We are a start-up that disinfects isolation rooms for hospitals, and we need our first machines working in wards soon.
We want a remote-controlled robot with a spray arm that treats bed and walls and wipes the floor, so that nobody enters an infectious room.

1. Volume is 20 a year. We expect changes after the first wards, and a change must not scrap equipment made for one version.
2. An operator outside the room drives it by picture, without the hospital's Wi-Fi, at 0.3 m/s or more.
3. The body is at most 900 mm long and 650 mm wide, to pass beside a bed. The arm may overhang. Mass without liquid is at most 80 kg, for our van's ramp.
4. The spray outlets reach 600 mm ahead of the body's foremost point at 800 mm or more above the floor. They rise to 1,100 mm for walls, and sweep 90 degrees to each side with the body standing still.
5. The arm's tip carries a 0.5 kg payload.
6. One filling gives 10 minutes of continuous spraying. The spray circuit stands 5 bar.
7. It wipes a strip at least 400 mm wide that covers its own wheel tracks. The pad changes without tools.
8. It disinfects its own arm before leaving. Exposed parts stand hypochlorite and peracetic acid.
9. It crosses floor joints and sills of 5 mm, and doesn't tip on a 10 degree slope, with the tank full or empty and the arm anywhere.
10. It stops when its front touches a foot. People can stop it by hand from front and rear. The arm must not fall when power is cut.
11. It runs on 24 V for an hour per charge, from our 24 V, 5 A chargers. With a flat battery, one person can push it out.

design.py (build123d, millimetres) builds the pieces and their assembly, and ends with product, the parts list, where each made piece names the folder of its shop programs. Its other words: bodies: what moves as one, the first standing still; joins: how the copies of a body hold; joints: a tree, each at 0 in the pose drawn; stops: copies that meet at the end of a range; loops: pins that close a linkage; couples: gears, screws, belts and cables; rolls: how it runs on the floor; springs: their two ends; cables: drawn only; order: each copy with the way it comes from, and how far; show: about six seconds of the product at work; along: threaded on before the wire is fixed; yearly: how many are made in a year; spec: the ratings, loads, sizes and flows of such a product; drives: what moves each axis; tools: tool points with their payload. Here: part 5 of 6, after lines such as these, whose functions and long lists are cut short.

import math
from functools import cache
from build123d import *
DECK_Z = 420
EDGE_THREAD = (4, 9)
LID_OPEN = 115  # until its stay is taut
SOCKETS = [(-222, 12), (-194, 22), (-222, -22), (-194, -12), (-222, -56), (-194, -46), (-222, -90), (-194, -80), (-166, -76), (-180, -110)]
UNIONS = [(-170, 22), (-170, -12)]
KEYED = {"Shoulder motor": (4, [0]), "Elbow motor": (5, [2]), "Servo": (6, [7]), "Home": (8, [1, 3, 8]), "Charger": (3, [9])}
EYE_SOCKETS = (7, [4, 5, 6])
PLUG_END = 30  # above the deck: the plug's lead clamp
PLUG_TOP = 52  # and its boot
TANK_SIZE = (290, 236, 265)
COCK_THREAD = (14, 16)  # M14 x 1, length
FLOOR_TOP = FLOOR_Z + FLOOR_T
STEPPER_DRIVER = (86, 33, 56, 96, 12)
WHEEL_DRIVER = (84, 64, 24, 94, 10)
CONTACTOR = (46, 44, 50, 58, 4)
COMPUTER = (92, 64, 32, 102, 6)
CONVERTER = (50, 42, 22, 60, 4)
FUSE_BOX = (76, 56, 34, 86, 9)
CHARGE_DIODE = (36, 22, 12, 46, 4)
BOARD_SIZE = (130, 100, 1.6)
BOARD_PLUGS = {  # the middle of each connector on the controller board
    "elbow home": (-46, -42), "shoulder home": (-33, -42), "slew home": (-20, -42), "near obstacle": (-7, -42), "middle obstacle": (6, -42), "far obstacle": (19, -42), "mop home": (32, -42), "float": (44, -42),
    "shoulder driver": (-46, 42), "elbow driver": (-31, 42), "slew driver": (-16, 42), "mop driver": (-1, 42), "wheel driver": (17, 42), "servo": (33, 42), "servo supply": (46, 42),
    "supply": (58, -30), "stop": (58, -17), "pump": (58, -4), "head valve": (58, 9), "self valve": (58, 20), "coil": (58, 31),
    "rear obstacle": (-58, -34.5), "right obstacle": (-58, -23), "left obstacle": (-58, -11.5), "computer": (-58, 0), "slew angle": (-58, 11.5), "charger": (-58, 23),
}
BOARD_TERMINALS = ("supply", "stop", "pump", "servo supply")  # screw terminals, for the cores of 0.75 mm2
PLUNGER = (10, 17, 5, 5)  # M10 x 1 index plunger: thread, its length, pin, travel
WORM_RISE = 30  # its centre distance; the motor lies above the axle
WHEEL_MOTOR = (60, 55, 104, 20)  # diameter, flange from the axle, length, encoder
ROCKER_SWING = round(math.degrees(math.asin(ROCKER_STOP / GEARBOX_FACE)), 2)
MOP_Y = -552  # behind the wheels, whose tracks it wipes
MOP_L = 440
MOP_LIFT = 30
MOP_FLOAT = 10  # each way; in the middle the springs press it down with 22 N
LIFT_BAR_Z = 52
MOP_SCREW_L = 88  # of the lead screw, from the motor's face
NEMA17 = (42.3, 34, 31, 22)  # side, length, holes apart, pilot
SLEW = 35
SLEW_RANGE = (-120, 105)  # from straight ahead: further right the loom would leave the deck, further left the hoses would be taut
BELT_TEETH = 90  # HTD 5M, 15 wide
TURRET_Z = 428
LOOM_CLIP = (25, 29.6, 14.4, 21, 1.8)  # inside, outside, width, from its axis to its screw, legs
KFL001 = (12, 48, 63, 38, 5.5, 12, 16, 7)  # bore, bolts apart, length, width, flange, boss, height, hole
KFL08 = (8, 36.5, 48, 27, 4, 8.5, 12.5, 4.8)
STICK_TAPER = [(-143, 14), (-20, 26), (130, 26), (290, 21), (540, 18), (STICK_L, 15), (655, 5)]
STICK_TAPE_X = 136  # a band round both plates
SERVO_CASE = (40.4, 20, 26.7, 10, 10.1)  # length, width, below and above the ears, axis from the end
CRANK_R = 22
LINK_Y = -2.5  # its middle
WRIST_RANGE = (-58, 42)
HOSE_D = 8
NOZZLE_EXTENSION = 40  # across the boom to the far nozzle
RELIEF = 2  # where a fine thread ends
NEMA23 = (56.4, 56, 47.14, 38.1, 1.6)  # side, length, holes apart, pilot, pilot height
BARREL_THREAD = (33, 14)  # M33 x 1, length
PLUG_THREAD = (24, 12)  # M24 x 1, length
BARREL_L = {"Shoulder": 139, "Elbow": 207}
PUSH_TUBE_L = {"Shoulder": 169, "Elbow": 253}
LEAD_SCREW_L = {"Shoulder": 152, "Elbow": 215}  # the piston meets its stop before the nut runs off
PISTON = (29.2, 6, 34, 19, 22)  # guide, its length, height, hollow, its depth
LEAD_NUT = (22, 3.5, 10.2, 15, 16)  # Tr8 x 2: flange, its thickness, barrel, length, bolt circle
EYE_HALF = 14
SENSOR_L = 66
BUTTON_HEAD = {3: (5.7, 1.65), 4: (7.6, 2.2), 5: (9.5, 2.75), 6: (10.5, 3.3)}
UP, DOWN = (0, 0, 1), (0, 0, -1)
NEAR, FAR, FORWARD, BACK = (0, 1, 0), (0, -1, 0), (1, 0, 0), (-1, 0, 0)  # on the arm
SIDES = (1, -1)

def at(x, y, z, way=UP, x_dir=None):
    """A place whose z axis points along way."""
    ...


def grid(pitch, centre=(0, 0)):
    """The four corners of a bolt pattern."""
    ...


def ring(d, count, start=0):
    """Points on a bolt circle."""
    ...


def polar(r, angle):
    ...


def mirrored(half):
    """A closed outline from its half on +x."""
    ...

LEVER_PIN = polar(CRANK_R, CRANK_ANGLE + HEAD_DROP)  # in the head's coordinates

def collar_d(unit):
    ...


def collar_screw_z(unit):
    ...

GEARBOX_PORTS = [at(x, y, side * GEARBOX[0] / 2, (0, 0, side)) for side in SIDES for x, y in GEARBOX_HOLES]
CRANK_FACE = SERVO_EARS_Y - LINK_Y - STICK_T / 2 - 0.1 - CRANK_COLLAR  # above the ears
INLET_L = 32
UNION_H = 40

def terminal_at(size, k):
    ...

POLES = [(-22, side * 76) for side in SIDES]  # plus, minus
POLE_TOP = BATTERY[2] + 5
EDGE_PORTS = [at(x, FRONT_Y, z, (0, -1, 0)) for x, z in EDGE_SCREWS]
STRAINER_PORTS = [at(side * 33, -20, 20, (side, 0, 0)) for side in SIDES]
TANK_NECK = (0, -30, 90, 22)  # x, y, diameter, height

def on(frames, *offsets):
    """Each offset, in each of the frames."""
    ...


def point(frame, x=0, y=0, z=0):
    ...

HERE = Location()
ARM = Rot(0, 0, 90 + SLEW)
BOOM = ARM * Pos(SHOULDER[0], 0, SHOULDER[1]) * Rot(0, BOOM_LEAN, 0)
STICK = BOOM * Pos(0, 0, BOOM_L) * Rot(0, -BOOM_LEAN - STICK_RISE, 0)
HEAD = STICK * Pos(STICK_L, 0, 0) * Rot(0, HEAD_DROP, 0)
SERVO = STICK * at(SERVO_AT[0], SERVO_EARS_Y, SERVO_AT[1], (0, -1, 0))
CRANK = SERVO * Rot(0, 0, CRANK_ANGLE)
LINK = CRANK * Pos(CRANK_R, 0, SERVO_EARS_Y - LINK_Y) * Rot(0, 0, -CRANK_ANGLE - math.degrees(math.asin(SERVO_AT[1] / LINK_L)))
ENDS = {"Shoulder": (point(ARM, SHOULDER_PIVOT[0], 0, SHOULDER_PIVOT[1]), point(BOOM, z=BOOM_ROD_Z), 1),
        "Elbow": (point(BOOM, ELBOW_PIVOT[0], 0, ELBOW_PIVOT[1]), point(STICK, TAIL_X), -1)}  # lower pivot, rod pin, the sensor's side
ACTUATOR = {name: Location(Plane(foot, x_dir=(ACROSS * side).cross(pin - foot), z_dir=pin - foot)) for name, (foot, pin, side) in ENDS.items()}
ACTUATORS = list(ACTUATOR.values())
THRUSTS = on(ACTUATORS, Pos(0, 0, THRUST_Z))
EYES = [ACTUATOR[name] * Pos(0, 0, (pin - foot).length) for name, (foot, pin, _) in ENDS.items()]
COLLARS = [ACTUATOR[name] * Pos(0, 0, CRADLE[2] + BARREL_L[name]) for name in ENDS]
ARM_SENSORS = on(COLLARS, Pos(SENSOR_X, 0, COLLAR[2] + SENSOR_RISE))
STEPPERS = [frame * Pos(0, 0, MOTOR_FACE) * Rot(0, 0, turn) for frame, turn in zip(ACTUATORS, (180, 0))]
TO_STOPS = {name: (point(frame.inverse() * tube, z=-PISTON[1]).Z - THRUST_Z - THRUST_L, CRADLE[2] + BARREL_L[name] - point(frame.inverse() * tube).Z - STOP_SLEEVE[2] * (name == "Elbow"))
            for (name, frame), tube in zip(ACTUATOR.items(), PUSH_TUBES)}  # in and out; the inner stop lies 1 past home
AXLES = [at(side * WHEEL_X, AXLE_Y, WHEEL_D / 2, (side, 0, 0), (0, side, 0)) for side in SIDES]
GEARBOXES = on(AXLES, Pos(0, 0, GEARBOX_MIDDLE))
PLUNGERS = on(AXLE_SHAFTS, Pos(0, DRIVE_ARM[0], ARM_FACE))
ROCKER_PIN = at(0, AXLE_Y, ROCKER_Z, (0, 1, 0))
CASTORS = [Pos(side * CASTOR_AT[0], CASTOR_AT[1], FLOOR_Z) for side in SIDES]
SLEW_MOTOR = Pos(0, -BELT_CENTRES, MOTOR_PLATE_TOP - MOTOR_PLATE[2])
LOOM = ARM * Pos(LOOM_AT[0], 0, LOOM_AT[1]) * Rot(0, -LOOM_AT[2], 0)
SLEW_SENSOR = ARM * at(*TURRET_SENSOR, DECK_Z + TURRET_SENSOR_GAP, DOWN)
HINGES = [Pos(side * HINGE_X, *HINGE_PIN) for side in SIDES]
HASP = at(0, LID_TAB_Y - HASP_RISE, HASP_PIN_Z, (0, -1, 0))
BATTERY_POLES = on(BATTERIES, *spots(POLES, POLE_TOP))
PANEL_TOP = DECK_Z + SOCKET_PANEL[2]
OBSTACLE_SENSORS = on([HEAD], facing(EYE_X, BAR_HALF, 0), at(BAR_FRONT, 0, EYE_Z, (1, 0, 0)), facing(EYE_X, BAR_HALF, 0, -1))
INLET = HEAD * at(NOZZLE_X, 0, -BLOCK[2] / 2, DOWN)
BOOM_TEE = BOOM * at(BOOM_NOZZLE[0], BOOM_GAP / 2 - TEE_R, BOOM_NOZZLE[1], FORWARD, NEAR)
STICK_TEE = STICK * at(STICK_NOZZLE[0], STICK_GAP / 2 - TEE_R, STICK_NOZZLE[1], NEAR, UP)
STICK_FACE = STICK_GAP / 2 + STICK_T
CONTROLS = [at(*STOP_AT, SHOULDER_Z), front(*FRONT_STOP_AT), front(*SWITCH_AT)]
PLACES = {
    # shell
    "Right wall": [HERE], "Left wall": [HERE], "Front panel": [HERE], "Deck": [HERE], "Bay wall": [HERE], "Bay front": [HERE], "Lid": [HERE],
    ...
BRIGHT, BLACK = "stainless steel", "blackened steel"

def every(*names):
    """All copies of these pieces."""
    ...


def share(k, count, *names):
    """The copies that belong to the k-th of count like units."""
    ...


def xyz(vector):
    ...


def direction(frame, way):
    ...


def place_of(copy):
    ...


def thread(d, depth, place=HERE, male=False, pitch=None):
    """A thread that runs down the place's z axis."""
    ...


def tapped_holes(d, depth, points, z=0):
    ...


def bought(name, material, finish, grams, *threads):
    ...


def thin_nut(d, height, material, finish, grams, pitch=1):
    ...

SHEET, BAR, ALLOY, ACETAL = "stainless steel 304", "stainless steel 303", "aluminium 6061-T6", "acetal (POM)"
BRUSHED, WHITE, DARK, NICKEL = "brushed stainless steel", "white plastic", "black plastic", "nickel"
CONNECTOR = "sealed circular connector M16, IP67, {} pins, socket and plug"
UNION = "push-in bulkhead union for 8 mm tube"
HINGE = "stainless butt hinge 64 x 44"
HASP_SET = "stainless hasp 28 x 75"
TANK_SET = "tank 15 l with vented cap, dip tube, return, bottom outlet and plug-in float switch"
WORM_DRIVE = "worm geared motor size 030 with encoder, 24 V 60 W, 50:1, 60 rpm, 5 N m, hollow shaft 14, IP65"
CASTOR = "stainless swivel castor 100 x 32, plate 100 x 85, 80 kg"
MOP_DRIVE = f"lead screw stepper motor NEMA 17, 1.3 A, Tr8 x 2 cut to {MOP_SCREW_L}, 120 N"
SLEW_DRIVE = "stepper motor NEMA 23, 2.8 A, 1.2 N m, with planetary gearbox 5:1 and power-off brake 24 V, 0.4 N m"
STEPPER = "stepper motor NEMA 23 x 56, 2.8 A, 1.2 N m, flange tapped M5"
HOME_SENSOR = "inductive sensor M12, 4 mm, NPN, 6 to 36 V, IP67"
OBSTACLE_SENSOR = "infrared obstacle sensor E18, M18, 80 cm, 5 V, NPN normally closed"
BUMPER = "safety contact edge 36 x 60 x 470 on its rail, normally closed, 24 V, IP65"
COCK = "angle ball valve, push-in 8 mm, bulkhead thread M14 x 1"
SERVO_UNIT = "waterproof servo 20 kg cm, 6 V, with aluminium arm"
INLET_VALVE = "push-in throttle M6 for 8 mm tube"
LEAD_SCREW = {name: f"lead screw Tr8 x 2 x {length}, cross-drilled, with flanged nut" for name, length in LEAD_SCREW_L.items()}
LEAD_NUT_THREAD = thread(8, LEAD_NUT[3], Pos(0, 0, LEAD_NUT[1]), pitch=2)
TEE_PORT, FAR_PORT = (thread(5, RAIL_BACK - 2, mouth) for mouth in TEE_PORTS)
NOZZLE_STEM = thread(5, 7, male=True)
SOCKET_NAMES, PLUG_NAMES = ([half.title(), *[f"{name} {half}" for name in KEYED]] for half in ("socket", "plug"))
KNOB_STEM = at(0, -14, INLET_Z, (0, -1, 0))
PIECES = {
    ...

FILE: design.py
    "Spindle key": bought("parallel key DIN6885 A 5 x 5 x 20", "steel C45", "steel", 4),
    "Mop circlip": bought("stainless shaft circlip DIN 471 10 x 1", "stainless spring steel 301", BRIGHT, 0.4),
    "Coupling circlip": bought("shaft circlip DIN 471 12 x 1", "spring steel", BLACK, 0.5),
    "Spindle circlip": bought("shaft circlip DIN 471 25 x 1.2", "spring steel", BLACK, 1.8),
    "Bore circlip": bought("bore circlip DIN 472 24 x 1.2", "spring steel", BLACK, 1.4),
    "Spring pin": bought("slotted spring pin ISO 8752 3 x 16, stainless A2", "stainless spring steel 301", BRIGHT, 0.6),
    "V-ring": bought("V-ring seal for a 54 mm shaft", "rubber EPDM", "black rubber", 6),
    "Grommet": bought("rubber grommet for a 32 mm hole", "rubber EPDM", "black rubber", 3),
    "Loom clip": bought("stainless P-clip 25 mm, band 12 wide, rubber-lined, M5", SHEET, "black rubber", 12),
    "Band clamp": bought("worm-drive hose clamp 20 to 32", SHEET, BRIGHT, 16),
    **{name: bought("cable tie 2.5 x 100", "PA6", WHITE, 0.3) for name in ("Cable tie", "Boom tie", "Stick tie")},
    "Fixed hinge leaf": bought(HINGE, SHEET, BRIGHT, 18), "Lid hinge leaf": bought(HINGE, SHEET, BRIGHT, 15),
    "Hasp leaf": bought(HASP_SET, SHEET, BRIGHT, 7), "Hasp tongue": bought(HASP_SET, SHEET, BRIGHT, 17),
    "Staple": bought("stainless padlock staple 22 x 46", SHEET, BRIGHT, 15),
    # bearings and drives
    "Flange bearing": bought("flange bearing unit KFL001, sealed", "zinc", "#77787a paint", 45), "Bearing ring": bought("flange bearing unit KFL001, sealed", "bearing steel 100Cr6", BLACK, 20, thread(3, 3, at(0, collar_d(KFL001) / 2, collar_screw_z(KFL001), (0, 1, 0)))),
    "Wrist bearing": bought("flange bearing unit KFL08, sealed", "zinc", "zinc", 18), "Wrist ring": bought("flange bearing unit KFL08, sealed", "bearing steel 100Cr6", BLACK, 7, thread(3, 2, at(0, collar_d(KFL08) / 2, collar_screw_z(KFL08), (0, 1, 0)))),
    "Shaft support": bought("flanged shaft support SHF12 with its clamp screw", "aluminium A380", "aluminium", 20),
    **{name: bought(WORM_DRIVE, "aluminium A380", "#44474c paint", 2150, *[thread(6, 11, place) for place in GEARBOX_PORTS]) for name in ("Right wheel motor", "Left wheel motor")},
    "Rocker bush": bought("flanged plain bush 12 x 14 x 12, flange 20, plastic", "filled pa6 with solid lubricant", "dark grey plastic", 0.94),
    "Gearbox sleeve": bought(WORM_DRIVE, "steel C45", "steel", 145),
    "Wheel": bought("wheel 120 x 32, polyurethane on aluminium, bronze bush 14, six holes 5.2 on 72", "TPU", "#6a6d70 rubber", 420),
    "Castor plate": bought(CASTOR, SHEET, BRIGHT, 295), "Castor fork": bought(CASTOR, SHEET, BRIGHT, 300), "Castor wheel": bought(CASTOR, "TPU", "#6a6d70 rubber", 200),
    "Mop motor": bought(MOP_DRIVE, "aluminium A380", "black paint", 214, *tapped_holes(3, 4.5, grid((NEMA17[2], NEMA17[2])))),
    "Mop lead screw": bought(MOP_DRIVE, SHEET, BRIGHT, 33, thread(8, MOP_SCREW_L - 3, Pos(0, 0, MOP_SCREW_L), True, 2)), "Lift nut": bought(MOP_DRIVE, "brass", "brass", 14, LEAD_NUT_THREAD, *tapped_holes(3, LEAD_NUT[1], ring(LEAD_NUT[4], 4), LEAD_NUT[1])),
    "Slew motor": bought(SLEW_DRIVE, "aluminium A380", "black paint", 1600, *tapped_holes(5, 10, grid((NEMA23[2], NEMA23[2])))), "Slew motor shaft": bought(SLEW_DRIVE, "steel C45", "steel", 25),
    "Spindle pulley": bought("timing pulley HTD 5M, 60 teeth, bore 15 with keyway", ALLOY, "aluminium", 380, thread(6, 11.5, at(0, 19, 4, (0, 1, 0)))),
    "Motor pulley": bought("timing pulley HTD 5M, 20 teeth, bore 10", ALLOY, "aluminium", 40, thread(4, 6, at(0, 11, 4, (0, 1, 0)))),
    "Belt": bought(f"timing belt HTD {5 * BELT_TEETH}-5M-15", "rubber CR", "black rubber", 25),
    "Stepper": bought(STEPPER, "aluminium A380", "black paint", 680, *tapped_holes(5, 5, grid((NEMA23[2], NEMA23[2])))),
    "Stepper plug": bought(STEPPER, "PA6", "#e6dcc0 plastic", 2), "Stepper shaft": bought(STEPPER, "steel C45", "steel", 8),
    **{f"{name} lead screw": bought(LEAD_SCREW[name], SHEET, BRIGHT, round(0.31 * length), thread(8, length, Pos(0, 0, length), True, 2)) for name, length in LEAD_SCREW_L.items()},
    **{f"{name} lead nut": bought(LEAD_SCREW[name], "brass", "brass", 14, LEAD_NUT_THREAD) for name in LEAD_SCREW},
    "Servo": bought(SERVO_UNIT, ALLOY, "#7d2418 paint", 50), "Servo cap": bought(SERVO_UNIT, "ABS", DARK, 6),
    "Servo arm": bought(SERVO_UNIT, ALLOY, "#7d2418 paint", 6, thread(3, 4.5, Pos(CRANK_R, 0, CRANK_FACE))),
    # sensors and electrics
    "Home sensor": bought(HOME_SENSOR, "brass", NICKEL, 28, thread(12, SENSOR_L - 15, Pos(0, 0, -7), True, 1)),
    **{name: bought(HOME_SENSOR, "PBT-GF30", "#1b86c8 plastic", 1) for name in ("Home sensor cap", "Home sensor tail")},
    "Home sensor nut": thin_nut(12, 4, "brass", NICKEL, 4),
    "Obstacle sensor": bought(OBSTACLE_SENSOR, "ABS", "#e8a317 plastic", 9), "Obstacle sensor nose": bought(OBSTACLE_SENSOR, "ABS", DARK, 6, thread(18, 23, Pos(0, 0, 9), True, 1)),
    "Obstacle sensor nut": thin_nut(18, 6, "ABS", DARK, 1.5),
    **{name: bought(CONNECTOR.format(pins), "zinc", NICKEL, 8, thread(16, 11.5, Pos(0, 0, 11.5), True, 1)) for name, (pins, _) in zip(SOCKET_NAMES, [EYE_SOCKETS, *KEYED.values()])},
    **{name: bought(CONNECTOR.format(pins), "zinc", NICKEL, 12) for name, (pins, _) in zip(PLUG_NAMES, [EYE_SOCKETS, *KEYED.values()])},
    "Plug boot": bought("rubber boot for an M16 plug", "rubber EPDM", "black rubber", 4),
    "Angle sensor": bought("magnetic angle sensor in a flanged case, absolute, 12 bit, 5 V, analogue output", "ABS", DARK, 12),
    "Socket nut": thin_nut(16, 2.4, "brass", NICKEL, 2),
    "Socket gasket": bought("flat gasket 16 x 19 x 1", "rubber EPDM", "black rubber", 0.1),
    "Charge plug": bought("touch-proof charging coupler, 24 V 5 A, with a pilot contact", "PVC", DARK, 25), "Charge cap": bought("sealing cap for the charging coupler", "rubber EPDM", "black rubber", 5),
    "Edge rail": bought(BUMPER, ALLOY, "aluminium", 150, *[thread(*EDGE_THREAD, place) for place in EDGE_PORTS]), "Safety edge": bought(BUMPER, "rubber EPDM", "black rubber", 350),
    "Stop button": bought("emergency stop button 22 mm, 1 NC, 10 A", "PA6", "#c0281e plastic", 45, thread(22, 14, HERE, True, 1)),
    "Main switch": bought("battery switch 22 mm, 24 V 40 A", "PA6", DARK, 45, thread(22, 14, HERE, True, 1)), "Switch nut": thin_nut(22, 6, "PA6", DARK, 2),
    "Camera": bought("wide-angle USB camera in an M20 case, 170 degrees, 5 V 1 W, IP67", ALLOY, "black paint", 35, thread(20, 26, HERE, True, 1)), "Camera nut": thin_nut(20, 5, "brass", NICKEL, 8),
    "Aerial": bought("4G puck aerial, M12 stud", "ABS", DARK, 40, thread(12, 14, HERE, True, 1)), "Aerial nut": thin_nut(12, 4, "brass", NICKEL, 4),
    "Battery": bought("sealed lead battery 12 V 18 Ah", "ABS", "#2a2b2d plastic", 5400, *tapped_holes(5, 10, POLES, POLE_TOP)),
    "Main fuse": bought("battery terminal fuse 40 A, 58 V, with holder", "PA6", "#c0281e plastic", 40), "Charge fuse": bought("battery terminal blade fuse 7.5 A, 58 V, with holder", "PA6", DARK, 15),
    "Pole cover": bought("rubber boot for a 12 mm battery terminal", "rubber EPDM", "black rubber", 2),
    "Stepper driver": bought("stepper driver 24 V 3.5 A, with optocoupler inputs of 5 V 10 mA for step, direction and disable", ALLOY, "black paint", 200),
    "Wheel driver": bought("two-channel DC motor driver 24 V 10 A, with USB and inputs for encoders, disable and a forward limit", ALLOY, "black paint", 150),
    "Contactor": bought("DC contactor 40 A, coil 24 V", "PA6", "#55585c plastic", 170),
    "Computer": bought("single-board computer with 4G modem in a case, 5 V 12 W", ALLOY, "aluminium", 210),
    "Logic converter": bought("DC converter 24 V to 5 V, 5 A", ALLOY, "aluminium", 60), "Servo converter": bought("DC converter 24 V to 6 V, 3 A", ALLOY, "aluminium", 60),
    "Fuse box": bought("blade fuse box, 6 ways with a minus bus, 32 V 60 A", "PA6", DARK, 130), "Charge diode": bought("blocking diode module with terminals, 40 V 10 A, 20 mV drop", "PA6", DARK, 25),
    # liquid circuit; its threads go in with sealant
    "Tank": bought(TANK_SET, "HDPE", "#e9e7dc plastic", 1050, thread(TANK_NECK[2], 18, Pos(*TANK_NECK[:2], TANK_SIZE[2] + TANK_NECK[3]), True, 3)),
    "Tank cap": bought(TANK_SET, "HDPE", DARK, 35, thread(TANK_NECK[2], 18, Pos(0, 0, TANK_NECK[3]), pitch=3)),
    "Pump": bought("diaphragm pump 24 V 45 W, 3 l/min, 5 bar, with pressure switch", "PP", DARK, 650),
    "Valve": bought("twin solenoid valve 24 V 2 x 5 W, normally shut, push-in 8 mm", "PP", WHITE, 190),
    "Strainer": bought("in-line strainer 100 mesh, inlet M14 x 1, outlet push-in 8 mm", "PP", WHITE, 55, thread(*COCK_THREAD, STRAINER_PORTS[0], pitch=1)),
    "Relief valve": bought("pressure relief valve 4 bar, 4 l/min, with return port, push-in 8 mm", "PP", WHITE, 70),
    **{name: bought(COCK, "PP", WHITE, 25, thread(*COCK_THREAD, HERE, True, 1)) for name in ("Drain cock", "Suction cock")}, "Drain nut": thin_nut(14, 4, "brass", NICKEL, 3),
    "Union": bought(UNION, "PP", DARK, 10, thread(14, 14, HERE, True, 1)), "Union collar": bought(UNION, ACETAL, "#1747d6 plastic", 0.5), "Union nut": thin_nut(14, 4, "brass", NICKEL, 3),
    "Boom tee": bought("push-in misting cross for 8 mm tube, two ports M5", "brass", "#b9a874 paint", 30, TEE_PORT, FAR_PORT), "Stick tee": bought("push-in misting end for 8 mm tube, port M5", "brass", "#b9a874 paint", 22, TEE_PORT),
    "Inlet valve": bought(INLET_VALVE, "PBT-GF30", DARK, 14, thread(6, 5, male=True), thread(5, 8, KNOB_STEM, pitch=0.5)), "Inlet knob": bought(INLET_VALVE, ACETAL, "#1747d6 plastic", 1, thread(5, 8, KNOB_STEM, True, 0.5)),
    "Push-in fitting": bought("push-in connector M6 for 6 mm tube", "brass", NICKEL, 8, thread(6, 5, male=True)),
    "Bar tube": bought("PE tube 6 x 4, cut to 38", "LDPE", "#d8d8cc plastic", 0.6),
    "Misting tee": bought("push-in misting tee for 6 mm tube, port M5", "brass", "#b9a874 paint", 30, TEE_PORT), "End tee": bought("push-in misting end for 6 mm tube, port M5", "brass", "#b9a874 paint", 24, TEE_PORT),
    **{name: bought("anti-drip misting nozzle M5, orifice 0.8, 0.3 l/min at 5 bar", "brass", "brass", 5, NOZZLE_STEM) for name in ("Nozzle", "Stick nozzle")},
    "Swivel nozzle": bought("anti-drip swivel misting nozzle M5, orifice 0.8, 0.3 l/min at 5 bar", "brass", "brass", 5, NOZZLE_STEM),
    "Boom nozzle": bought("anti-drip elbow misting nozzle M5, cone 80 degrees, orifice 0.8, 0.3 l/min at 5 bar", "brass", "brass", 6, NOZZLE_STEM),
    "Nozzle extension": bought(f"nozzle extension M5 x {NOZZLE_EXTENSION}", "brass", "brass", 17, NOZZLE_STEM, thread(5, 9, Pos(0, 0, NOZZLE_EXTENSION))),
}
for name in ENDS:  # threads between made pieces: ten turns or more, drawn up to a shoulder with a locker for plastics
    PIECES[f"{name} barrel"]["threads"] = [thread(*BARREL_THREAD, Pos(0, 0, BARREL_L[name]), True, 1)]
    PIECES[f"{name} push tube"]["threads"] = [thread(*PLUG_THREAD, end, pitch=1) for end in (at(0, 0, PUSH_TUBE_L[name]), at(0, 0, 0, DOWN))]
PIECES["Collar"]["threads"] = [thread(BARREL_THREAD[0], BARREL_THREAD[1] - 2 - RELIEF, Pos(0, 0, -RELIEF), pitch=1)]
PIECES["Piston"]["threads"] = [thread(PLUG_THREAD[0], PLUG_THREAD[1] - RELIEF, Pos(0, 0, PISTON[1] + PLUG_THREAD[1]), True, 1)]
PIECES["Rod eye"]["threads"] = [thread(PLUG_THREAD[0], PLUG_THREAD[1] - RELIEF, Pos(0, 0, -EYE_HALF - RELIEF), True, 1)]

HANDS = ("right", "left")
SENSOR_PARTS = ("Home sensor", "Home sensor cap", "Home sensor tail", "Home sensor nut")
EYE_PARTS = ("Obstacle sensor", "Obstacle sensor nose", "Obstacle sensor nut")
RING_PARTS = ("Bearing ring", "Ring screw")
BEARING_PARTS = ("Flange bearing", "Bearing screw", "Bearing nut")
PIVOT_PARTS = ("Pivot bush", "Pivot screw", "Pivot nut")
BODIES = {
    "frame": ["Floor-1"],
    "lid": [*every("Lid", "Lid hinge leaf", "Lid screw", "Lid nut", "Hasp leaf"), "Stay lug-1"],
    "hasp": every("Hasp tongue"),
    "rocker": every("Rocker", "Axle bracket", "Rocker boss", "Rocker bush", "Right wheel motor", "Left wheel motor", "Gearbox screw"),
    "lift": every("Lift bar", "Lift nut", "Lift nut screw"),
    "mop": every("Mop pad", "Mop shoe", "Shoe screw", "Shoe nut", "Mop plate", "Mop rod", "Mop sleeve", "Mop screw", "Mop circlip", "Mop spring"),
    "mop rotor": every("Mop lead screw"),
    "slew rotor": every("Slew motor shaft", "Motor pulley", "Motor pulley screw"),
    "turret": [*every("Turret", "Turret screw", "Stop pin", "Magnet", "Spindle", "Spindle circlip", "Spindle key", "Slew inner ring", "V-ring", "Spindle pulley", "Spindle pulley screw", "Foot bracket", "Shoulder clevis", "Sensor holder", "Holder screw"),
               *every("Clip bracket", "Loom clip", "Clip screw"), *share(1, 4, *SENSOR_PARTS), *share(0, 2, *BEARING_PARTS), *share(0, 2, *PIVOT_PARTS)],
    "boom": [*every("Boom plate", "Foot brace", "Boom brace", "Brace screw", "Clevis screw", "Brace nut", "Elbow clevis", "Shoulder hub", "Shoulder shaft", "Shoulder hub screw", "Boom pin", "Boom pin screw", "Boom spacer", "Boom spacer screw"),
             *every("Boom tee", "Nozzle extension", "Boom nozzle", "Boom tie"), "Hub set screw-1", *share(0, 2, *RING_PARTS), *share(1, 2, *BEARING_PARTS), *share(1, 2, *PIVOT_PARTS)],
    "stick": [*every("Stick plate", "Elbow hub", "Elbow shaft", "Elbow hub screw", "Standoff", "Standoff screw", "Stick spacer", "Stick spacer screw", "Shaft support", "Support screw", "Support nut", "Tail pin", "Wrist bearing",
                     "Stick brace", "Wrist brace", "Wrist bearing screw", "Wrist nut", "Stick tee", "Stick nozzle", "Stick tie", "Servo plate", "Servo plate screw", "Servo", "Servo cap", "Servo screw"), "Hub set screw-2", *share(1, 2, *RING_PARTS)],
    "crank": [*every("Servo arm", "Crank bush", "Crank screw"), "Link washer-1"],
    "link": every("Wrist link"),
    "head": every("Head block", "Spray bar", "Wrist shaft", "Wrist ring", "Wrist ring screw", "Head set screw", "Wrist lever", "Lever screw", "Lever bush", "Link screw", "Bar screw",
                  "Push-in fitting", "Bar tube", "Misting tee", "End tee", "Nozzle", "Swivel nozzle", "Cable tie", "Inlet valve", "Inlet knob") + ["Link washer-2", *share(0, 2, *EYE_PARTS)],
}


def hinge(name, parent, body, frame, way=UP, **more):
    return {"name": name, "type": "hinge", "on": parent, "moves": body, "at": xyz(frame.position), "axis": direction(frame, way), **more}


def slide(name, parent, body, frame, travel, **more):
    return {**hinge(name, parent, body, frame), "type": "slide", "range": travel, **more}


def loop(first, second, frame, way=(0, 1, 0)):
    return {"between": [first, second], "at": xyz(frame.position), "axis": direction(frame, way)}


def lead(name, drive, screw, nut, sense=1):
    """A Tr8 x 2 screw that turns as its nut travels."""
    return {"follows": name, "drive": drive, "ratio": -sense * 360 / 2, "between": [screw, nut], "unit": True}


JOINTS = [
    hinge("slew", "frame", "turret", Pos(0, 0, TURRET_Z), range=[end - SLEW for end in SLEW_RANGE]),
    hinge("shoulder", "turret", "boom", BOOM, NEAR, range=[-30, 15]),
    hinge("elbow", "boom", "stick", STICK, (0, -1, 0), range=[-68, 10]),
    hinge("wrist", "stick", "head", HEAD, NEAR, range=list(WRIST_RANGE)),
    hinge("crank", "stick", "crank", CRANK),
    hinge("link", "crank", "link", LINK),
    hinge("slew rotor", "frame", "slew rotor", SLEW_MOTOR),
    slide("mop lift", "frame", "lift", Pos(0, MOP_Y, LIFT_BAR_Z), [0, MOP_LIFT], after={"mop float": -MOP_FLOAT}),  # it takes up the float, then lifts
    slide("mop float", "lift", "mop", Pos(0, MOP_Y, LIFT_BAR_Z), [-MOP_FLOAT, MOP_FLOAT], after={"mop lift": MOP_FLOAT}),
    hinge("mop rotor", "frame", "mop rotor", Pos(0, MOP_Y, FLOOR_TOP)),
    hinge("rocker", "frame", "rocker", ROCKER_PIN, range=[-ROCKER_SWING, ROCKER_SWING], holds_by="load"),  # the floor under the wheels sets it
    hinge("lid", "frame", "lid", HINGES[0], (-1, 0, 0), range=[0, LID_OPEN], after={"hasp": 90}, holds_by="hand"),
    hinge("hasp", "lid", "hasp", HASP, (-1, 0, 0), range=[0, 90], holds_by="hand"),
]
LOOPS = [loop("link", "head", HEAD * Pos(LEVER_PIN[0], LINK_Y, LEVER_PIN[1]))]
COUPLES = [{"follows": "slew rotor", "drive": "slew", "between": ["Motor pulley-1", "Spindle pulley-1"], "belt": "Belt-1"}, lead("mop rotor", "mop lift", "Mop lead screw-1", "Lift nut-1")]

STOPS = [
    *[{"joint": "slew", "at": end - SLEW, "between": ["Stop pin-1", "Stop ring-1"]} for end in SLEW_RANGE],
    *[{"joint": "rocker", "at": -side * ROCKER_SWING, "between": [bracket, "Floor-1"]} for side, bracket in zip(SIDES, every("Axle bracket"))],
    {"joint": "mop lift", "at": MOP_LIFT, "between": ["Mop circlip-1", "Mop bush-1"]},
    {"joint": "mop float", "at": -MOP_FLOAT, "between": ["Mop circlip-1", "Lift bar-1"]}, {"joint": "mop float", "at": MOP_FLOAT, "between": ["Mop sleeve-1", "Lift bar-1"]},
]
DRIVES = [
    {"joint": "slew", "by": ["Slew motor-1", "Slew motor shaft-1"], "rated": 8, "peak": 15, "speed": 30},
    {"joint": "shoulder", "by": ["Stepper-1", "Stepper shaft-1"], "rated": 74, "peak": 110, "speed": 3.5},  # 600 N from half the holding torque, on the shortest lever
    {"joint": "elbow", "by": ["Stepper-2", "Stepper shaft-2"], "rated": 48, "peak": 72, "speed": 5},
    {"joint": "wrist", "by": ["Servo-1", "Servo arm-1"], "rated": 0.7, "peak": 2, "speed": 60},
    {"joint": "mop lift", "by": ["Mop motor-1", "Mop lead screw-1"], "rated": 120, "peak": 150, "speed": 10},
]
for k, hand in enumerate(HANDS):
    BODIES[f"{hand} wheel"] = share(k, 2, "Axle", "Axle key", "Axle washer", "Axle screw", "Drive arm", "Plunger body", "Gearbox sleeve")
    BODIES[f"{hand} freewheel"] = share(k, 2, "Wheel")
    BODIES[f"{hand} release"] = share(k, 2, "Plunger pin")
    BODIES[f"{hand} fork"] = share(k, 2, "Castor fork")
    BODIES[f"{hand} castor"] = share(k, 2, "Castor wheel")
    JOINTS += [hinge(f"{hand} wheel", "rocker", f"{hand} wheel", Pos(AXLES[k].position), (-1, 0, 0)), hinge(f"{hand} swivel", "frame", f"{hand} fork", CASTORS[k]),
               hinge(f"{hand} castor", f"{hand} fork", f"{hand} castor", PLACES["Castor wheel"][k]), slide(f"{hand} release", f"{hand} wheel", f"{hand} release", PLUNGERS[k], [0, PLUNGER[3]], holds_by=share(k, 2, "Plunger pin", "Plunger body")),
               hinge(f"{hand} freewheel", f"{hand} wheel", f"{hand} freewheel", AXLES[k], after={f"{hand} release": PLUNGER[3]}, holds_by=share(k, 2, "Plunger pin", "Wheel"))]
    DRIVES.append({"joint": f"{hand} wheel", "by": [f"{hand.title()} wheel motor-1", f"Gearbox sleeve-{k + 1}"], "rated": 5, "peak": 10, "speed": 360})
for k, (name, base, link) in enumerate((("Shoulder", "turret", "boom"), ("Elbow", "boom", "stick"))):
    cradle, rod, rotor = (f"{name.lower()} {part}" for part in ("cradle", "rod", "rotor"))
    inward, outward = (round(travel, 2) for travel in TO_STOPS[name])
    stop_sleeve = every("Stop sleeve") if name == "Elbow" else []
    BODIES[cradle] = [f"{name} barrel-1", *share(k, 2, "Cradle half", "Sensor bracket", "Collar", "Wiper", "Stepper", "Stepper plug", "Stepper screw", "Thrust housing", "Thrust outer ring", "Bore circlip"), *share(2 + k, 4, *SENSOR_PARTS)]
    BODIES[rod] = [f"{name} push tube-1", f"{name} lead nut-1", *stop_sleeve, *share(k, 2, "Piston", "Lead nut screw", "Rod eye", "Flag", "Band clamp")]
    BODIES[rotor] = [f"{name} lead screw-1", *share(k, 2, "Stepper shaft", "Coupling", "Coupling circlip", "Spring pin", "Thrust inner ring")]
    JOINTS += [hinge(cradle, base, cradle, ACTUATOR[name], NEAR), slide(rod, cradle, rod, COLLARS[k], [-inward, outward]), hinge(rotor, cradle, rotor, THRUSTS[k])]
    STOPS += [{"joint": rod, "at": -inward, "between": share(k, 2, "Piston", "Thrust housing")}, {"joint": rod, "at": outward, "between": (stop_sleeve or share(k, 2, "Piston")) + share(k, 2, "Collar")}]
    LOOPS.append(loop(rod, link, EYES[k]))
    COUPLES.append(lead(rotor, rod, f"{name} lead screw-1", f"{name} lead nut-1"))


def joined(kind, firsts, seconds):
    """Each of firsts to its share of seconds."""
    return [[first, seconds[n * len(seconds) // len(firsts)], kind] for n, first in enumerate(firsts)]


PLUG_NUMBERS = [number for _, numbers in (EYE_SOCKETS, *KEYED.values()) for number in numbers]
JOINS = [
    # TIG welds, dressed and passivated; the middle rail is seal-welded right across the floor as a dam, the other rails are stitched, and the castor nuts are projection welded
    *joined("weld", every("Cross rail", "Middle rail", "Front rail", "Rear rail", "Castor nut", "Battery tray", "Drain spout"), ["Floor-1"]),
    *joined("weld", every("Axle bracket", "Rocker boss"), ["Rocker-1"]), *joined("press", every("Rocker bush"), ["Rocker boss-1"]),
    *joined("weld", every("Front rail") + every("Rear rail")[:2], ["Middle rail-1"]), *joined("weld", every("Front rail"), ["Cross rail-1"]), *joined("weld", every("Rear rail"), ["Cross rail-2"]),
    *joined("weld", every("Slew post"), ["Cross rail-1", "Cross rail-1", *every("Front rail")]), *joined("weld", every("Slew post"), ["Slew plate-1"]),
    *joined("weld", every("Tray post"), every("Rear rail")), *joined("weld", every("Tray post"), ["Tank tray-1"]),
    *joined("weld", every("Right wall", "Left wall", "Bay wall", "Bay front", "Header"), ["Deck-1"]), *joined("weld", every("Right wall", "Left wall", "Bay front"), ["Bay wall-1"]),
    *joined("weld", every("Shell lug"), every("Right wall", "Left wall")), *joined("weld", every("Stay lug"), every("Lid", "Bay wall")),
    *joined("weld", every("Foot bracket", "Shoulder clevis", "Clip bracket"), ["Turret-1"]), ["Elbow clevis-1", "Foot brace-2", "weld"],
    *joined("weld", every("Cradle half")[::2], every("Cradle half")[1::2]), *joined("weld", every("Cradle half"), every("Shoulder barrel", "Elbow barrel")), *joined("weld", every("Sensor bracket"), every("Shoulder barrel", "Elbow barrel")),
    *joined("press", every("Cover nut"), ["Left wall-1"]), *joined("press", every("Front nut"), every("Left wall", "Right wall")), *joined("press", every("Deck nut"), ["Deck-1"]),
    *joined("press", every("Hatch nut"), ["Right wall-1"]), *joined("press", every("Angle nut"), ["Angle bracket-1"]), ["Shoe nut-1", "Mop plate-1", "press"],
    *joined("press", every("Board standoff", "Bulkhead nut"), ["Bulkhead-1"]), *joined("press", every("Floor nut", "Bracket nut"), ["Floor-1"]), *joined("press", every("Lug nut"), every("Shell lug")),
    *joined("press", every("Hinge nut"), ["Bay front-1"]), *joined("press", every("Lid nut"), ["Lid-1"]), *joined("press", every("Wrist nut"), every("Stick plate")),
    *joined("press", every("Brace nut"), every("Foot brace", "Boom brace")), *joined("press", every("Bearing nut"), every("Foot bracket", "Boom plate")),
    *joined("press", every("Union collar"), every("Union")),  # each comes captive in its union
    ["V-ring-1", "Spindle-1", "press"], *[[f"Plug boot-{number + 1}", plug, "press"] for number, plug in zip(PLUG_NUMBERS, every(*PLUG_NAMES))],  # stretched on
    *[[cover, battery, "press"] for cover, battery in zip(every("Pole cover"), ("Battery-1", "Battery-2", "Battery-2"))], ["Charge cap-1", "Charge plug-1", "press"],  # rubber, pushed on by hand
    *joined("glue", every("Sensor target"), ["Deck-1"]), ["Magnet-1", "Spindle-1", "glue"], ["Stop sleeve-1", "Elbow push tube-1", "glue"],
    *joined("press", every("Slew outer ring"), ["Slew housing-1"]), *joined("press", every("Slew inner ring"), ["Spindle-1"]),
    *joined("press", every("Thrust outer ring"), every("Thrust housing")), *joined("press", every("Thrust inner ring"), every("Coupling")), *joined("press", every("Spring pin"), every("Coupling")),
    *joined("snap", every("Mop circlip", "Coupling circlip", "Bore circlip", "Spindle circlip"), every("Mop rod", "Coupling", "Thrust housing", "Spindle")),
    *joined("clamp", every("Shaft support"), ["Tail pin-1"]), *joined("clamp", every("Band clamp"), every("Shoulder push tube", "Elbow push tube")), *joined("clamp", every("Band clamp"), every("Flag")),
    *joined("tie", every("Cable tie"), ["Spray bar-1"]), *joined("tie", 2 * every("Boom tie", "Stick tie"), ["Boom plate-1", "Stick plate-1", "Boom tee-1", "Stick tee-1"]),
    ["Mop pad-1", "Mop shoe-1", "glue"],  # it clings to self-adhesive hook tape and pulls off for washing
    ["Tank-1", "Tank tray-1", "rests"], ["Charge plug-1", "Deck-1", "rests"],
]


def put(names, way=UP, travel=60, frame=HERE):
    return [{"put": names, "from": direction(frame, way), "travel": travel}]


def fit(names, way=UP, travel=40):
    """Steps for copies that each come along way in their own coordinates."""
    steps = {}
    for copy in names:
        steps.setdefault(tuple(round(value, 3) + 0 for value in direction(place_of(copy), way)), []).append(copy)
    return [step for some in steps.values() for step in put(some, way, travel, place_of(some[0]))]


def steer(copy, frame, *moves):
    """A step of several straight moves in the frame, from the copy's place outward."""
    return [{"put": [copy], "path": [direction(frame, move) for move in moves]}]


def aside(name, *steps):
    """A group that is built on the bench; its first copies lie there already."""
    first, *rest = [step for some in steps for step in some]
    return [{"group": name, "steps": [{"put": first["put"]} if "put" in first else first, *rest]}]


def clinched(copy, nuts):
    """A sheet piece gets its nuts on the press, before it is built in."""
    return aside(copy, put([copy]), fit(nuts, UP, 8))


def groups(*names):
    return [f"@{name}" for name in names]


def gearmotor(k):
    own, frame = lambda *names: share(k, 2, *names), AXLES[k]
    return [*aside(f"axle {k + 1}", put(own("Axle")), fit(own("Axle key"), (1, 0, 0))),
            *aside(f"gearmotor {k + 1}", put([f"{HANDS[k].title()} wheel motor-1", *own("Gearbox sleeve")]), put([f"@axle {k + 1}"], UP, 90, frame), fit(own("Axle washer")[:1]), fit(own("Axle screw")[:1]))]


def wheel(k):
    own = lambda *names: share(k, 2, *names)
    return [*fit(own("Wheel"), UP, 90), *fit(own("Drive arm"), UP, 60), *fit(own("Axle washer")[1:]), *fit(own("Axle screw")[1:]), *put(own("Plunger body", "Plunger pin"), UP, 50, AXLES[k])]


def actuator(k, name):
    own, frame = lambda *names: share(k, 2, *names), ACTUATOR[name]
    sensor, (under, over) = share(2 + k, 4, *SENSOR_PARTS[:3]), share(2 + k, 4, "Home sensor nut")
    return [*aside(f"{name} thrust bearing", put(own("Thrust housing")), put(own("Thrust outer ring", "Thrust inner ring"), UP, 30, frame), fit(own("Bore circlip"))),
            *aside(f"{name} core", put(every(f"{name} lead screw", f"{name} lead nut")), fit(own("Piston"), DOWN, 120), fit(own("Lead nut screw"), UP, 150), fit(own("Coupling"), DOWN), fit(own("Spring pin")),
                   put([f"@{name} thrust bearing"], DOWN, 30, frame), fit(own("Coupling circlip"), DOWN), put(own("Stepper", "Stepper plug", "Stepper shaft"), DOWN, 40, frame),
                   fit(every(f"{name} push tube"), UP, 200), fit(every("Stop sleeve"), UP, 260) if name == "Elbow" else []),
            *aside(f"{name} collar", put(own("Collar")), [{"put": own("Wiper"), "in_place": "opened"}]),  # folded into its groove
            *aside(f"{name} actuator", put(own("Cradle half")[:1]), fit(own("Cradle half")[1:], NEAR), fit(every(f"{name} barrel")), fit(own("Sensor bracket"), UP, 60), put([f"@{name} core"], DOWN, 400, frame), fit(own("Stepper screw")),
                   put([f"@{name} collar"], UP, 140, frame), put(sensor, UP, 80, frame), fit([under], UP, 30), fit([over], UP, 60),
                   fit(own("Flag"), UP, 60), fit(own("Band clamp"), UP, 60), fit(own("Rod eye")), *([fit(every("Boom pin"), UP, 60)] if name == "Shoulder" else []))]


def bearings(k):
    """The two flange bearings of the foot (0) or the elbow (1)."""
    return [*fit(share(k, 2, "Flange bearing", "Bearing ring")), *fit(share(k, 2, "Bearing screw"))]


def self_spray(link, tee):
    return [*put(every(tee), FAR, 40, BOOM), *fit([f"{link} nozzle-1"]), {"put": every(f"{link} tie"), "in_place": "tied"}]


def stick_side(k):
    own = lambda *names: share(k, 2, *names)
    return aside(f"stick side {k + 1}", put(own("Stick plate")), fit(own("Wrist nut")), fit(own("Shaft support", "Wrist bearing", "Wrist ring")), fit(own("Support screw", "Wrist bearing screw")), fit(own("Support nut")), self_spray("Stick", "Stick tee") if k == 0 else [])


ORDER = [
    # frame
    {"put": ["Floor-1"]}, *fit(every("Floor nut", "Bracket nut")), *put(every("Cross rail", "Middle rail", "Castor nut", "Battery tray")), *put(every("Drain spout"), DOWN), *put(every("Front rail", "Rear rail")), *put(every("Slew post", "Tray post")), *put(every("Tank tray", "Slew plate")),
    # running gear
    *gearmotor(0), *gearmotor(1),
    *aside("rocker", put(every("Rocker")), fit(every("Axle bracket"), DOWN), fit(every("Rocker boss"), UP, 110), fit(every("Rocker bush")),
           *[put([f"@gearmotor {k + 1}"], UP, 40, axle) for k, axle in enumerate(AXLES)], fit(every("Gearbox screw"), UP, 20),
           fit(every("Rocker pin"), UP, 120), fit(every("Hanger"), NEAR, 3), fit(every("Rocker washer")), fit(every("Rocker screw"))),
    *put(["@rocker"], DOWN, 80), *fit(every("Bracket screw")), *wheel(0), *wheel(1),
    *put(every("Castor plate", "Castor fork", "Castor wheel"), DOWN), *fit(every("Castor screw")),
    # mop lift
    *put(every("Mop bush"), DOWN, 70), *fit(every("Mop bush screw")), {"put": every("Mop motor", "Mop lead screw", "Lift nut"), "path": [[0, 0, 4], [0, -120, 0]]}, *fit(every("Mop motor screw")),
    *put(share(0, 4, *SENSOR_PARTS[:3]), DOWN, 60), *fit(share(0, 4, "Home sensor nut"), UP, 50),
    # floor boxes and slew drive
    *put([*every("Stepper driver", "Wheel driver", "Contactor", "Pump", "Drain cock"), "Fuse box-2"]), *fit(every("Floor screw", "Drain nut")),
    *aside("spindle", put(every("Slew housing")), put(share(0, 2, "Slew outer ring", "Slew inner ring"), DOWN), put(share(1, 2, "Slew outer ring", "Slew inner ring")), fit(every("Spindle"), UP, 110),
           fit(every("Spindle circlip"), DOWN), fit(every("Spindle key"), FORWARD), fit(every("Spindle pulley")), fit(every("Spindle pulley screw")), fit(every("Magnet"), DOWN)),
    *steer("@spindle", HERE, (0, 0, -60), (0, 200, 0)), *fit(every("Housing screw")),
    *aside("slew motor", put(every("Slew motor", "Slew motor shaft")), fit(every("Motor plate")), fit(every("Slew motor screw")), fit(every("Motor pulley")), fit(every("Motor pulley screw")), fit(every("Motor pillar")), fit(share(0, 2, "Pillar screw"))),
    *steer("@slew motor", HERE, (0, 12, 0), (300, 0, 0)), {"put": ["Belt-1"], "in_place": "threaded"}, *fit(share(1, 2, "Pillar screw")), *fit(every("Deck pillar")),
    *aside("angle sensor", put(every("Angle bracket")), fit(every("Angle nut"), UP, 8), fit(every("Angle sensor")), fit(share(0, 2, "Angle screw"))), *put(["@angle sensor"], (0, 1, 0), 100), *fit(share(1, 2, "Angle screw")),
    # bulkhead, batteries and tank
    *aside("strainer", put(every("Strainer")), fit(every("Suction cock"))),
    *aside("bulkhead", put(every("Bulkhead")), fit(every("Board standoff"), DOWN), fit(every("Bulkhead nut")),
           fit([*every("Controller board", "Computer", "Logic converter", "Servo converter", "Charge diode", "Valve", "Relief valve"), "Fuse box-1"]), put(["@strainer"], FAR), fit(every("Board screw", "Box screw"))),
    *put(["@bulkhead"], UP, 300), *fit(every("Bulkhead screw")), *fit(every("Grommet"), UP, 20),
    *put(every("Battery rod"), UP, 200), *put(every("Battery"), UP, 300), *put(every("Battery bar")), *fit(every("Battery nut")), *put(every("Main fuse")), *put(every("Charge fuse")), *fit(every("Pole screw")), *put(every("Pole cover")),
    *put(every("Tank", "Tank cap"), UP, 250),
    # shell
    *clinched("Left wall-1", every("Cover nut") + share(0, 2, "Front nut")), *clinched("Right wall-1", every("Hatch nut") + share(1, 2, "Front nut")), *clinched("Deck-1", every("Deck nut")), *clinched("Bay front-1", every("Hinge nut")),
    *[step for lug, nut in zip(every("Shell lug"), every("Lug nut")) for step in clinched(lug, [nut])],
    *aside("shell", put(groups("Deck-1")), put(groups("Right wall-1", "Left wall-1"), DOWN), put(every("Bay wall"), (0, -1, 0), 300), put(groups("Bay front-1"), UP, 180),
           *[put(groups(lug), BACK, 40, place_of(lug)) for lug in every("Shell lug")], put(["Stay lug-2"], BACK), put(every("Header"), (0, 1, 0)),
           fit(["Stop button-1"], UP, 60), fit(["Switch nut-1"], UP, 50), fit(every("Staple")), fit(every("Staple screw")), fit(every("Staple nut"), UP, 10)),
    *put(["@shell"], UP, 500), *fit(every("Lug screw")), *fit(share(5, 6, *EYE_PARTS[:2]), UP, 60),
    *steer("Obstacle sensor nut-11", HERE, (0, 43, 0), (0, 0, -120)), *fit(["Obstacle sensor nut-12"]),
    # mop
    *aside("mop", put(every("Mop plate")), fit(every("Shoe nut"), UP, 8), fit(every("Mop rod")), fit(every("Mop screw")), fit(every("Mop sleeve"), UP, 170), fit(every("Mop spring"), UP, 170), fit(every("Lift bar"), UP, 150), fit(every("Mop circlip"), UP, 140)),
    *put(["@mop"], DOWN, 140), *fit(every("Lift nut screw"), UP, 90),
    *aside("mop shoe", put(every("Mop shoe")), fit(every("Mop pad"), DOWN)), *put(["@mop shoe"], (1, 0, 0), MOP_L + 20), *fit(every("Shoe screw")),
    # panels and lid
    *aside("socket panel", put(every("Socket panel")), put(every("Union", "Union collar")), fit(every("Union nut")), fit(every("Socket gasket")), put(every(*SOCKET_NAMES), DOWN), fit(every("Socket nut")), put(every(*PLUG_NAMES)), put(every("Plug boot"))),
    # both panels, the cover and the stop ring are bedded on silicone sealant
    *put(["@socket panel"]), *fit(every("Socket panel screw")), *fit(every("Side cover", "Hatch", "Sensor target", "Stop ring")), *fit(every("Cover screw", "Hatch screw", "Stop ring screw")),
    *aside("front panel", put(every("Front panel")), fit([*every("Camera", "Aerial", "Main switch"), "Stop button-2", *every("Obstacle sensor")[3:5], *every("Obstacle sensor nose")[3:5]], UP, 60),
           fit([*every("Camera nut", "Aerial nut"), *every("Switch nut")[1:], *every("Obstacle sensor nut")[6:10]], UP, 50), put(every("Edge rail", "Safety edge"), (0, 1, 0)), fit(every("Edge screw"))),
    *put(["@front panel"], (0, 1, 0)), *fit(every("Front screw")),
    *aside("lid", put(every("Lid")), fit(every("Lid nut")), put(["Stay lug-1"], DOWN), put(every("Fixed hinge leaf", "Lid hinge leaf")), fit(every("Lid screw")[:6])),
    *put(["@lid"]), *fit(every("Hinge screw", "Hasp leaf", "Hasp tongue")), *fit(every("Lid screw")[6:]),
    # turret and boom
    *put(every("V-ring")),
    *[step for k, name in enumerate(every("Foot bracket")) for step in clinched(name, share(k, 4, "Bearing nut"))],
    *aside("turret", put(every("Turret")), put(groups(*every("Foot bracket")) + every("Shoulder clevis", "Clip bracket")), fit(every("Stop pin")), fit(every("Loom clip"), BACK), fit(every("Clip screw"))),
    *aside("slew sensor", put(every("Sensor holder")), put(share(1, 4, *SENSOR_PARTS[:3]), UP, 80), fit(share(1, 4, "Home sensor nut"), UP, 50)),
    *put(["@turret"]), *fit(every("Turret screw")),
    *[step for k, name in enumerate(every("Foot brace", "Boom brace")) for step in clinched(name, share(k, 4, "Brace nut"))],
    *aside("clevis", put(groups("Foot brace-2")), fit(every("Elbow clevis"), BACK)),
    *aside("boom side", put(["Boom plate-1"]), fit(share(2, 4, "Bearing nut")), self_spray("Boom", "Boom tee"), fit(every("Nozzle extension"))),
    *aside("boom", put(["Boom plate-2"]), fit(share(3, 4, "Bearing nut")), put(every("Shoulder hub", "Boom spacer") + groups("Foot brace-1", *every("Boom brace")), NEAR, 60, BOOM), put(["@clevis"], BACK, 60, BOOM), put(["@boom side"], NEAR, 60, BOOM),
           fit(every("Shoulder hub screw", "Brace screw", "Clevis screw", "Boom spacer screw")), fit(["Boom nozzle-2"])),
    *steer("@boom", ARM, (-25, 0, 0), (0, 0, 100)), *fit(every("Shoulder shaft"), UP, 130), *bearings(0), *fit(["Hub set screw-1", *share(0, 2, "Ring screw")], UP, 20),
    *put(["@slew sensor"], NEAR, 80, ARM), *fit(every("Holder screw")),
    # stick and head
    *stick_side(0), *stick_side(1),
    *aside("stick", put(["@stick side 2"]), put(every("Elbow hub", "Standoff", "Stick spacer", "Stick brace", "Wrist brace"), NEAR, 60, STICK), put(["@stick side 1"], NEAR, 60, STICK), fit(every("Elbow hub screw", "Standoff screw", "Stick spacer screw"))),
    *steer("@stick", BOOM, (23, 0, 0), (0, 0, 100)), *fit(every("Elbow shaft"), UP, 110), *bearings(1), *fit(["Hub set screw-2", *share(1, 2, "Ring screw")], UP, 30),
    *aside("head", put(every("Head block")), fit(every("Wrist lever"), FAR), fit(every("Lever screw", "Lever bush")), put(every("Wrist link"), NEAR, 40, HEAD), fit(["Link washer-2"]), fit(every("Link screw")),
           put(every("Inlet valve", "Inlet knob"), UP, 30, INLET), fit(every("Push-in fitting")), fit(every("Bar tube")[::2]), fit(every("Misting tee"), NEAR), fit(every("Bar tube")[1::2]), fit(every("End tee"), NEAR),
           fit(every("Spray bar"), FORWARD, 80), fit(every("Bar screw", "Nozzle", "Swivel nozzle")), [{"put": every("Cable tie"), "in_place": "tied"}],
           fit(share(0, 2, *EYE_PARTS[:2]), UP, 60), fit(share(0, 2, "Obstacle sensor nut"), UP, 45)),
    *put(["@head"], FORWARD, 120, STICK), *fit(every("Wrist shaft"), UP, 90), *fit(every("Head set screw", "Wrist ring screw"), UP, 20), *fit(every("Crank bush"), DOWN),
    *aside("servo", put(every("Servo plate")), put(every("Servo", "Servo cap", "Servo arm"), UP, 40, SERVO), fit(every("Servo screw"))),
    *put(["@servo"], UP, 90, STICK), *fit(["Link washer-1"]), *fit(every("Servo plate screw", "Crank screw")),
    # actuators
    *actuator(0, "Shoulder"), *put(["@Shoulder actuator"], FORWARD, 150, ARM), *fit(every("Boom pin screw")),
    *actuator(1, "Elbow"), *put(["@Elbow actuator"], BACK, 120, ARM), *fit(every("Tail pin"), UP, 90),
    *fit(every("Pivot bush")), *fit(every("Pivot screw")),
    *[step for k, nut in enumerate(every("Pivot nut")) for step in steer(nut, ACTUATORS[k // 2], (0, -12 * SIDES[k % 2], 0), (80, 0, 0))],
    *put(every("Charge plug")), *fit(every("Charge cap"), FORWARD, 15),
]


def via(body, frame, *points):
    """Points on a cable's way."""
    return [(body, point(frame, *p), None) for p in points]


def port(body, place):
    """A cable's end: it leaves along the place's z axis."""
    return [(body, place.position, Vector(direction(place, UP)))]


def cable(d, finish, *parts):
    stops = [stop for part in parts for stop in part]
    points = [p for _, p, _ in stops]
    ways = [stops[0][2], *[(b - a).normalized() + (c - b).normalized() if way is None else way for a, (_, b, way), c in zip(points, stops[1:], points[2:])], -stops[-1][2]]
    return {"d": d, "finish": finish, "through": [[body, xyz(p), xyz(way.normalized())] for (body, p, _), way in zip(stops, ways)]}


def between(outer, inner, part):
    return tuple(a + (b - a) * part for a, b in zip(outer, inner))


def through_boot(k):
    return [stop for z in (PLUG_END, PLUG_TOP) for stop in port("frame", at(*SOCKETS[k], DECK_Z + z))]


def deck_loop(lane):
    """From a plug to the turret. The loop lies loose on the deck, and is drawn round the turret as that slews."""
    (x, y), part, row, layer = SOCKETS[lane], LOOP_PLACES[lane], lane // 3 - 1, lane % 3
    return through_boot(lane) + via("frame", HERE, (x - 10, y - 38, 520 + y / 4), between((-262, -185, 476), (-180, -165, 462), part), between((-240, -268, 430 + 6 * layer), (-165, -215, 430 + 6 * layer), part),
                                    between((-150, -312, 424 + 7 * layer), (-122, -240, 424 + 7 * layer), part), (-52 - 3 * row, -228 + 7 * row, 440 + 7 * layer))


def boom_foot(lane, y, layer=0):
    """From the loose loop through the turret's clip, and in between the hub and the clevis. lane: across and up in the clip."""
    across, up = lane
    clip = [stop for x in (-LOOM_CLIP[2] / 2, LOOM_CLIP[2] / 2) for stop in port("turret", LOOM * at(x, across, up, FORWARD))]
    return via("frame", ARM, (across - 153, 56, 446 + up)) + clip + via("boom", BOOM, (-24 - 0.6 * up, (across + y) / 2, 24 + 0.8 * up), (-6 - layer, y, 62))


def under_elbow(y, out):
    """In a bow behind the boom, and under the elbow hub into the stick."""
    return via("boom", BOOM, (-40 - out, y, 350), (-22, y, 420)) + via("stick", STICK, (26, y, -33), (80, y, -12), (135, y, 0))


def up_the_arm(lane, y, out):
    return boom_foot(lane, y) + via("boom", BOOM, (-8, y, 170), (-36 - out, y, 265)) + under_elbow(y, out)


def head_lead(lane, y, *parts):
    return cable(4, CORD, deck_loop(lane), up_the_arm(LEAD_LANES[lane], y, 0), via("stick", STICK, (210, y, 8), (288, y, 16), (433, y, 14)), *parts)


def hose_loop(k):
    """580 from the union to the turret's clip, of which the slew's left stop takes 540. It stays under the elbow's motor and its lead."""
    x, y = UNIONS[k]
    return port("frame", at(x, y, PANEL_TOP + UNION_H + 4)) + via("frame", HERE, (x + 2, y - 36, 500), (-146 - 10 * k, -110 - 22 * k, 492), (-146 - 26 * k, -216 - 24 * k, 464), (-94 - 8 * k, -256 - 20 * k, 458), (-35, -216 + 10 * k, 460))


def tail(frame, length):
    return frame * at(0, 0, -length, DOWN)


def tie(body, points):
    ways = [(after - before).normalized() for before, after in zip(points[-1:] + points, points[1:] + points[:1])]
    through = [[body, xyz(p), xyz(way)] for p, way in zip(points, ways)]
    return {"d": 1.5, "finish": WHITE, "through": through + through[:1]}


def bundle_tie(body, frame, size):
    """Round the leads that run along the frame's x."""
    return tie(body, [point(frame, 0, *[across / 2 * part for across, part in zip(size, polar(1, turn))]) for turn in range(90, 450, 45)])


def stick_tape():
    side, top = STICK_FACE + 1, STICK_TAPER[2][1] + 3
    return {**tie("stick", [point(STICK, STICK_TAPE_X, y, z) for y, z in mirrored([(side - 5, -top), (side, 5 - top), (side, 0), (side, top - 5), (side - 5, top)])]), "finish": "clear"}


def sleeve(d, finish, *stops):
    (_, low, _), (_, high, _) = stops
    return {"d": d, "finish": finish, "through": [[body, xyz(end), xyz((high - low).normalized())] for body, end, _ in stops]}


LOOP_PLACES = (0.7, 0.8, 0.4, 0.6, 0.2, 0.3, 0, 0.1, -0.1)  # from the outermost loop to the innermost
LEAD_LANES = {0: (-5, 7.5), 1: (0.5, 9), 3: (5, 7.5), 4: (-3.5, 1), 5: (-6, -5), 6: (-9, 0), 7: (1, 2)}  # in the turret's clip, by socket
HOSE_LANES = ((0, -7), (7.5, -1))
CORD, RED, GREY, CLEAR_HOSE = "black rubber", "#b3261e rubber", "#74777b rubber", "clear"
IR_TAILS = [tail(frame, 42) for frame in OBSTACLE_SENSORS]
STEPPER_PLUGS = on(STEPPERS, at(NEMA23[0] / 2 + 14, 0, 8 - NEMA23[1], FORWARD))
ARM_CABLES = [
    cable(6, CORD, deck_loop(0), boom_foot(LEAD_LANES[0], -19, 9), via("boom", BOOM, (-2, -14, 100), (34, -10, 126)), via("shoulder cradle", ACTUATORS[0], (-84, -4, 50)), port("shoulder cradle", STEPPER_PLUGS[0])),
    cable(4, CORD, deck_loop(1), boom_foot(LEAD_LANES[1], -12, 9), via("boom", BOOM, (0, -2, 100), (40, 12, 128)), via("shoulder cradle", ACTUATORS[0], (-20, 41, 100), (28, 28, 120)), port("shoulder cradle", tail(ARM_SENSORS[0], SENSOR_L))),
    cable(6, CORD, deck_loop(2), via("frame", ARM, (-152, 84, 456)), via("turret", ARM, (-138, 26, 472), (-146, -22, 506)), via("elbow cradle", ACTUATORS[1], (61, 12, 6)), port("elbow cradle", STEPPER_PLUGS[1])),
    cable(4, CORD, deck_loop(3), boom_foot(LEAD_LANES[3], -6, 9), via("boom", BOOM, (-18, 4, 108), (-44, 18, 131)), via("elbow cradle", ACTUATORS[1], (-14, -27, 99), (30, -22, 108), (52, -2, 178)), port("elbow cradle", tail(ARM_SENSORS[1], SENSOR_L))),
    head_lead(4, -7.5, via("stick", STICK, (520, 2, -6), (566, 1, -55), (614, 52, -95)), via("head", HEAD, (38, 108, -14)), port("head", IR_TAILS[0])),
    head_lead(5, -12, via("stick", STICK, (520, -4, -6), (568, -2, -51), (612, -36, -42)), via("head", HEAD, (8, -46, 12), (2, -22, 40)), port("head", IR_TAILS[1])),
    head_lead(6, -16.5, via("stick", STICK, (520, -10, -6), (566, -4, -55), (614, -54, -95)), via("head", HEAD, (38, -108, -14)), port("head", IR_TAILS[2])),
    head_lead(7, -3, via("stick", STICK, (490, 8, 20), (530, 32, 29)), port("stick", SERVO * at(SERVO_CASE[4] - SERVO_CASE[0], 0, 5 - SERVO_CASE[2], BACK))),
    cable(4, CORD, deck_loop(8), via("frame", ARM, (-146, 96, 460)), via("turret", ARM, (-126, 56, 470), (-102, 62, 494), (-74, 102, 520)), port("turret", tail(SLEW_SENSOR, SENSOR_L))),
    cable(7, CORD, through_boot(9), via("frame", HERE, (-176, -148, 502), (-160, -200, 452), (-118, -242, 448), (-60, -240, 430)), port("frame", PLACES["Charge plug"][0] * at(-22, 0, 11, BACK))),
    cable(HOSE_D, CLEAR_HOSE, hose_loop(0), up_the_arm(HOSE_LANES[0], 4, 12), via("stick", STICK, (288, 0, 0), (395, 0, 0), (438, 0, 0.5), (470, 0, -30), (480, 0, -88), (520, 0, -122), (580, 0, -114)), port("head", INLET * at(0, 0, INLET_L))),
    cable(HOSE_D, CLEAR_HOSE, hose_loop(1), boom_foot(HOSE_LANES[1], 14), via("boom", BOOM, (-4, 16, 170)), port("boom", BOOM_TEE * at(0, -20, 0, FAR))),
    cable(HOSE_D, CLEAR_HOSE, port("boom", BOOM_TEE * at(0, 20, 0, NEAR)), via("boom", BOOM, (-18, 17, 310)), under_elbow(14, 4), via("stick", STICK, (210, 14, 8), (280, 13.5, 17.5)), port("stick", STICK_TEE * at(0, -20, 0, FAR))),
]


def box(name, size, k, copy=0):
    return PLACES[name][copy] * terminal_at(size, k)


def plug(name, side=0):
    """The top of a screw terminal, or the floor of a header; side picks one of the two pins of a connector on the board's right edge."""
    height, pitch = (13, 5.08) if name in BOARD_TERMINALS else (3, 2.5)
    return PLACES["Controller board"][0] * Pos(*BOARD_PLUGS[name], BOARD_SIZE[2] + height) * Pos(0, side * pitch / 2)


def socket(k):
    return at(*SOCKETS[k], DECK_Z - 12, DOWN)


def pole(copy, side):
    return BATTERY_POLES[2 * copy + (side < 0)] * Pos(0, 0, BUTTON_HEAD[5][1])


def driver(copy, k):
    return box("Stepper driver", STEPPER_DRIVER, k, copy)


def inner(d, finish, start, end, *points, to="frame"):
    """A lead or hose inside the base."""
    return cable(d, finish, port("frame", start), via("frame", HERE, *points), port(to, end))


FUSES, DRIVE_FUSES, CHARGING, CONTACTS, WHEEL_TERMINALS, COMPUTER_PORTS, LOGIC, SERVO_RAIL = ([box(name, size, k, copy) for k in range(size[4])] for name, size, copy in (
    ("Fuse box", FUSE_BOX, 0), ("Fuse box", FUSE_BOX, 1), ("Charge diode", CHARGE_DIODE, 0), ("Contactor", CONTACTOR, 0), ("Wheel driver", WHEEL_DRIVER, 0), ("Computer", COMPUTER, 0),
    ("Logic converter", CONVERTER, 0), ("Servo converter", CONVERTER, 0)))
REAR_STOP, FRONT_STOP, SWITCH = (on([tail(control, 40)], Pos(5, 0, 0), Pos(-5, 0, 0)) for control in CONTROLS)
WHEEL_MOTOR_LEADS = [frame * at(side * sum(WHEEL_MOTOR[1:]), WORM_RISE, 0, (side, 0, 0)) for frame, side in zip(GEARBOXES, SIDES)]
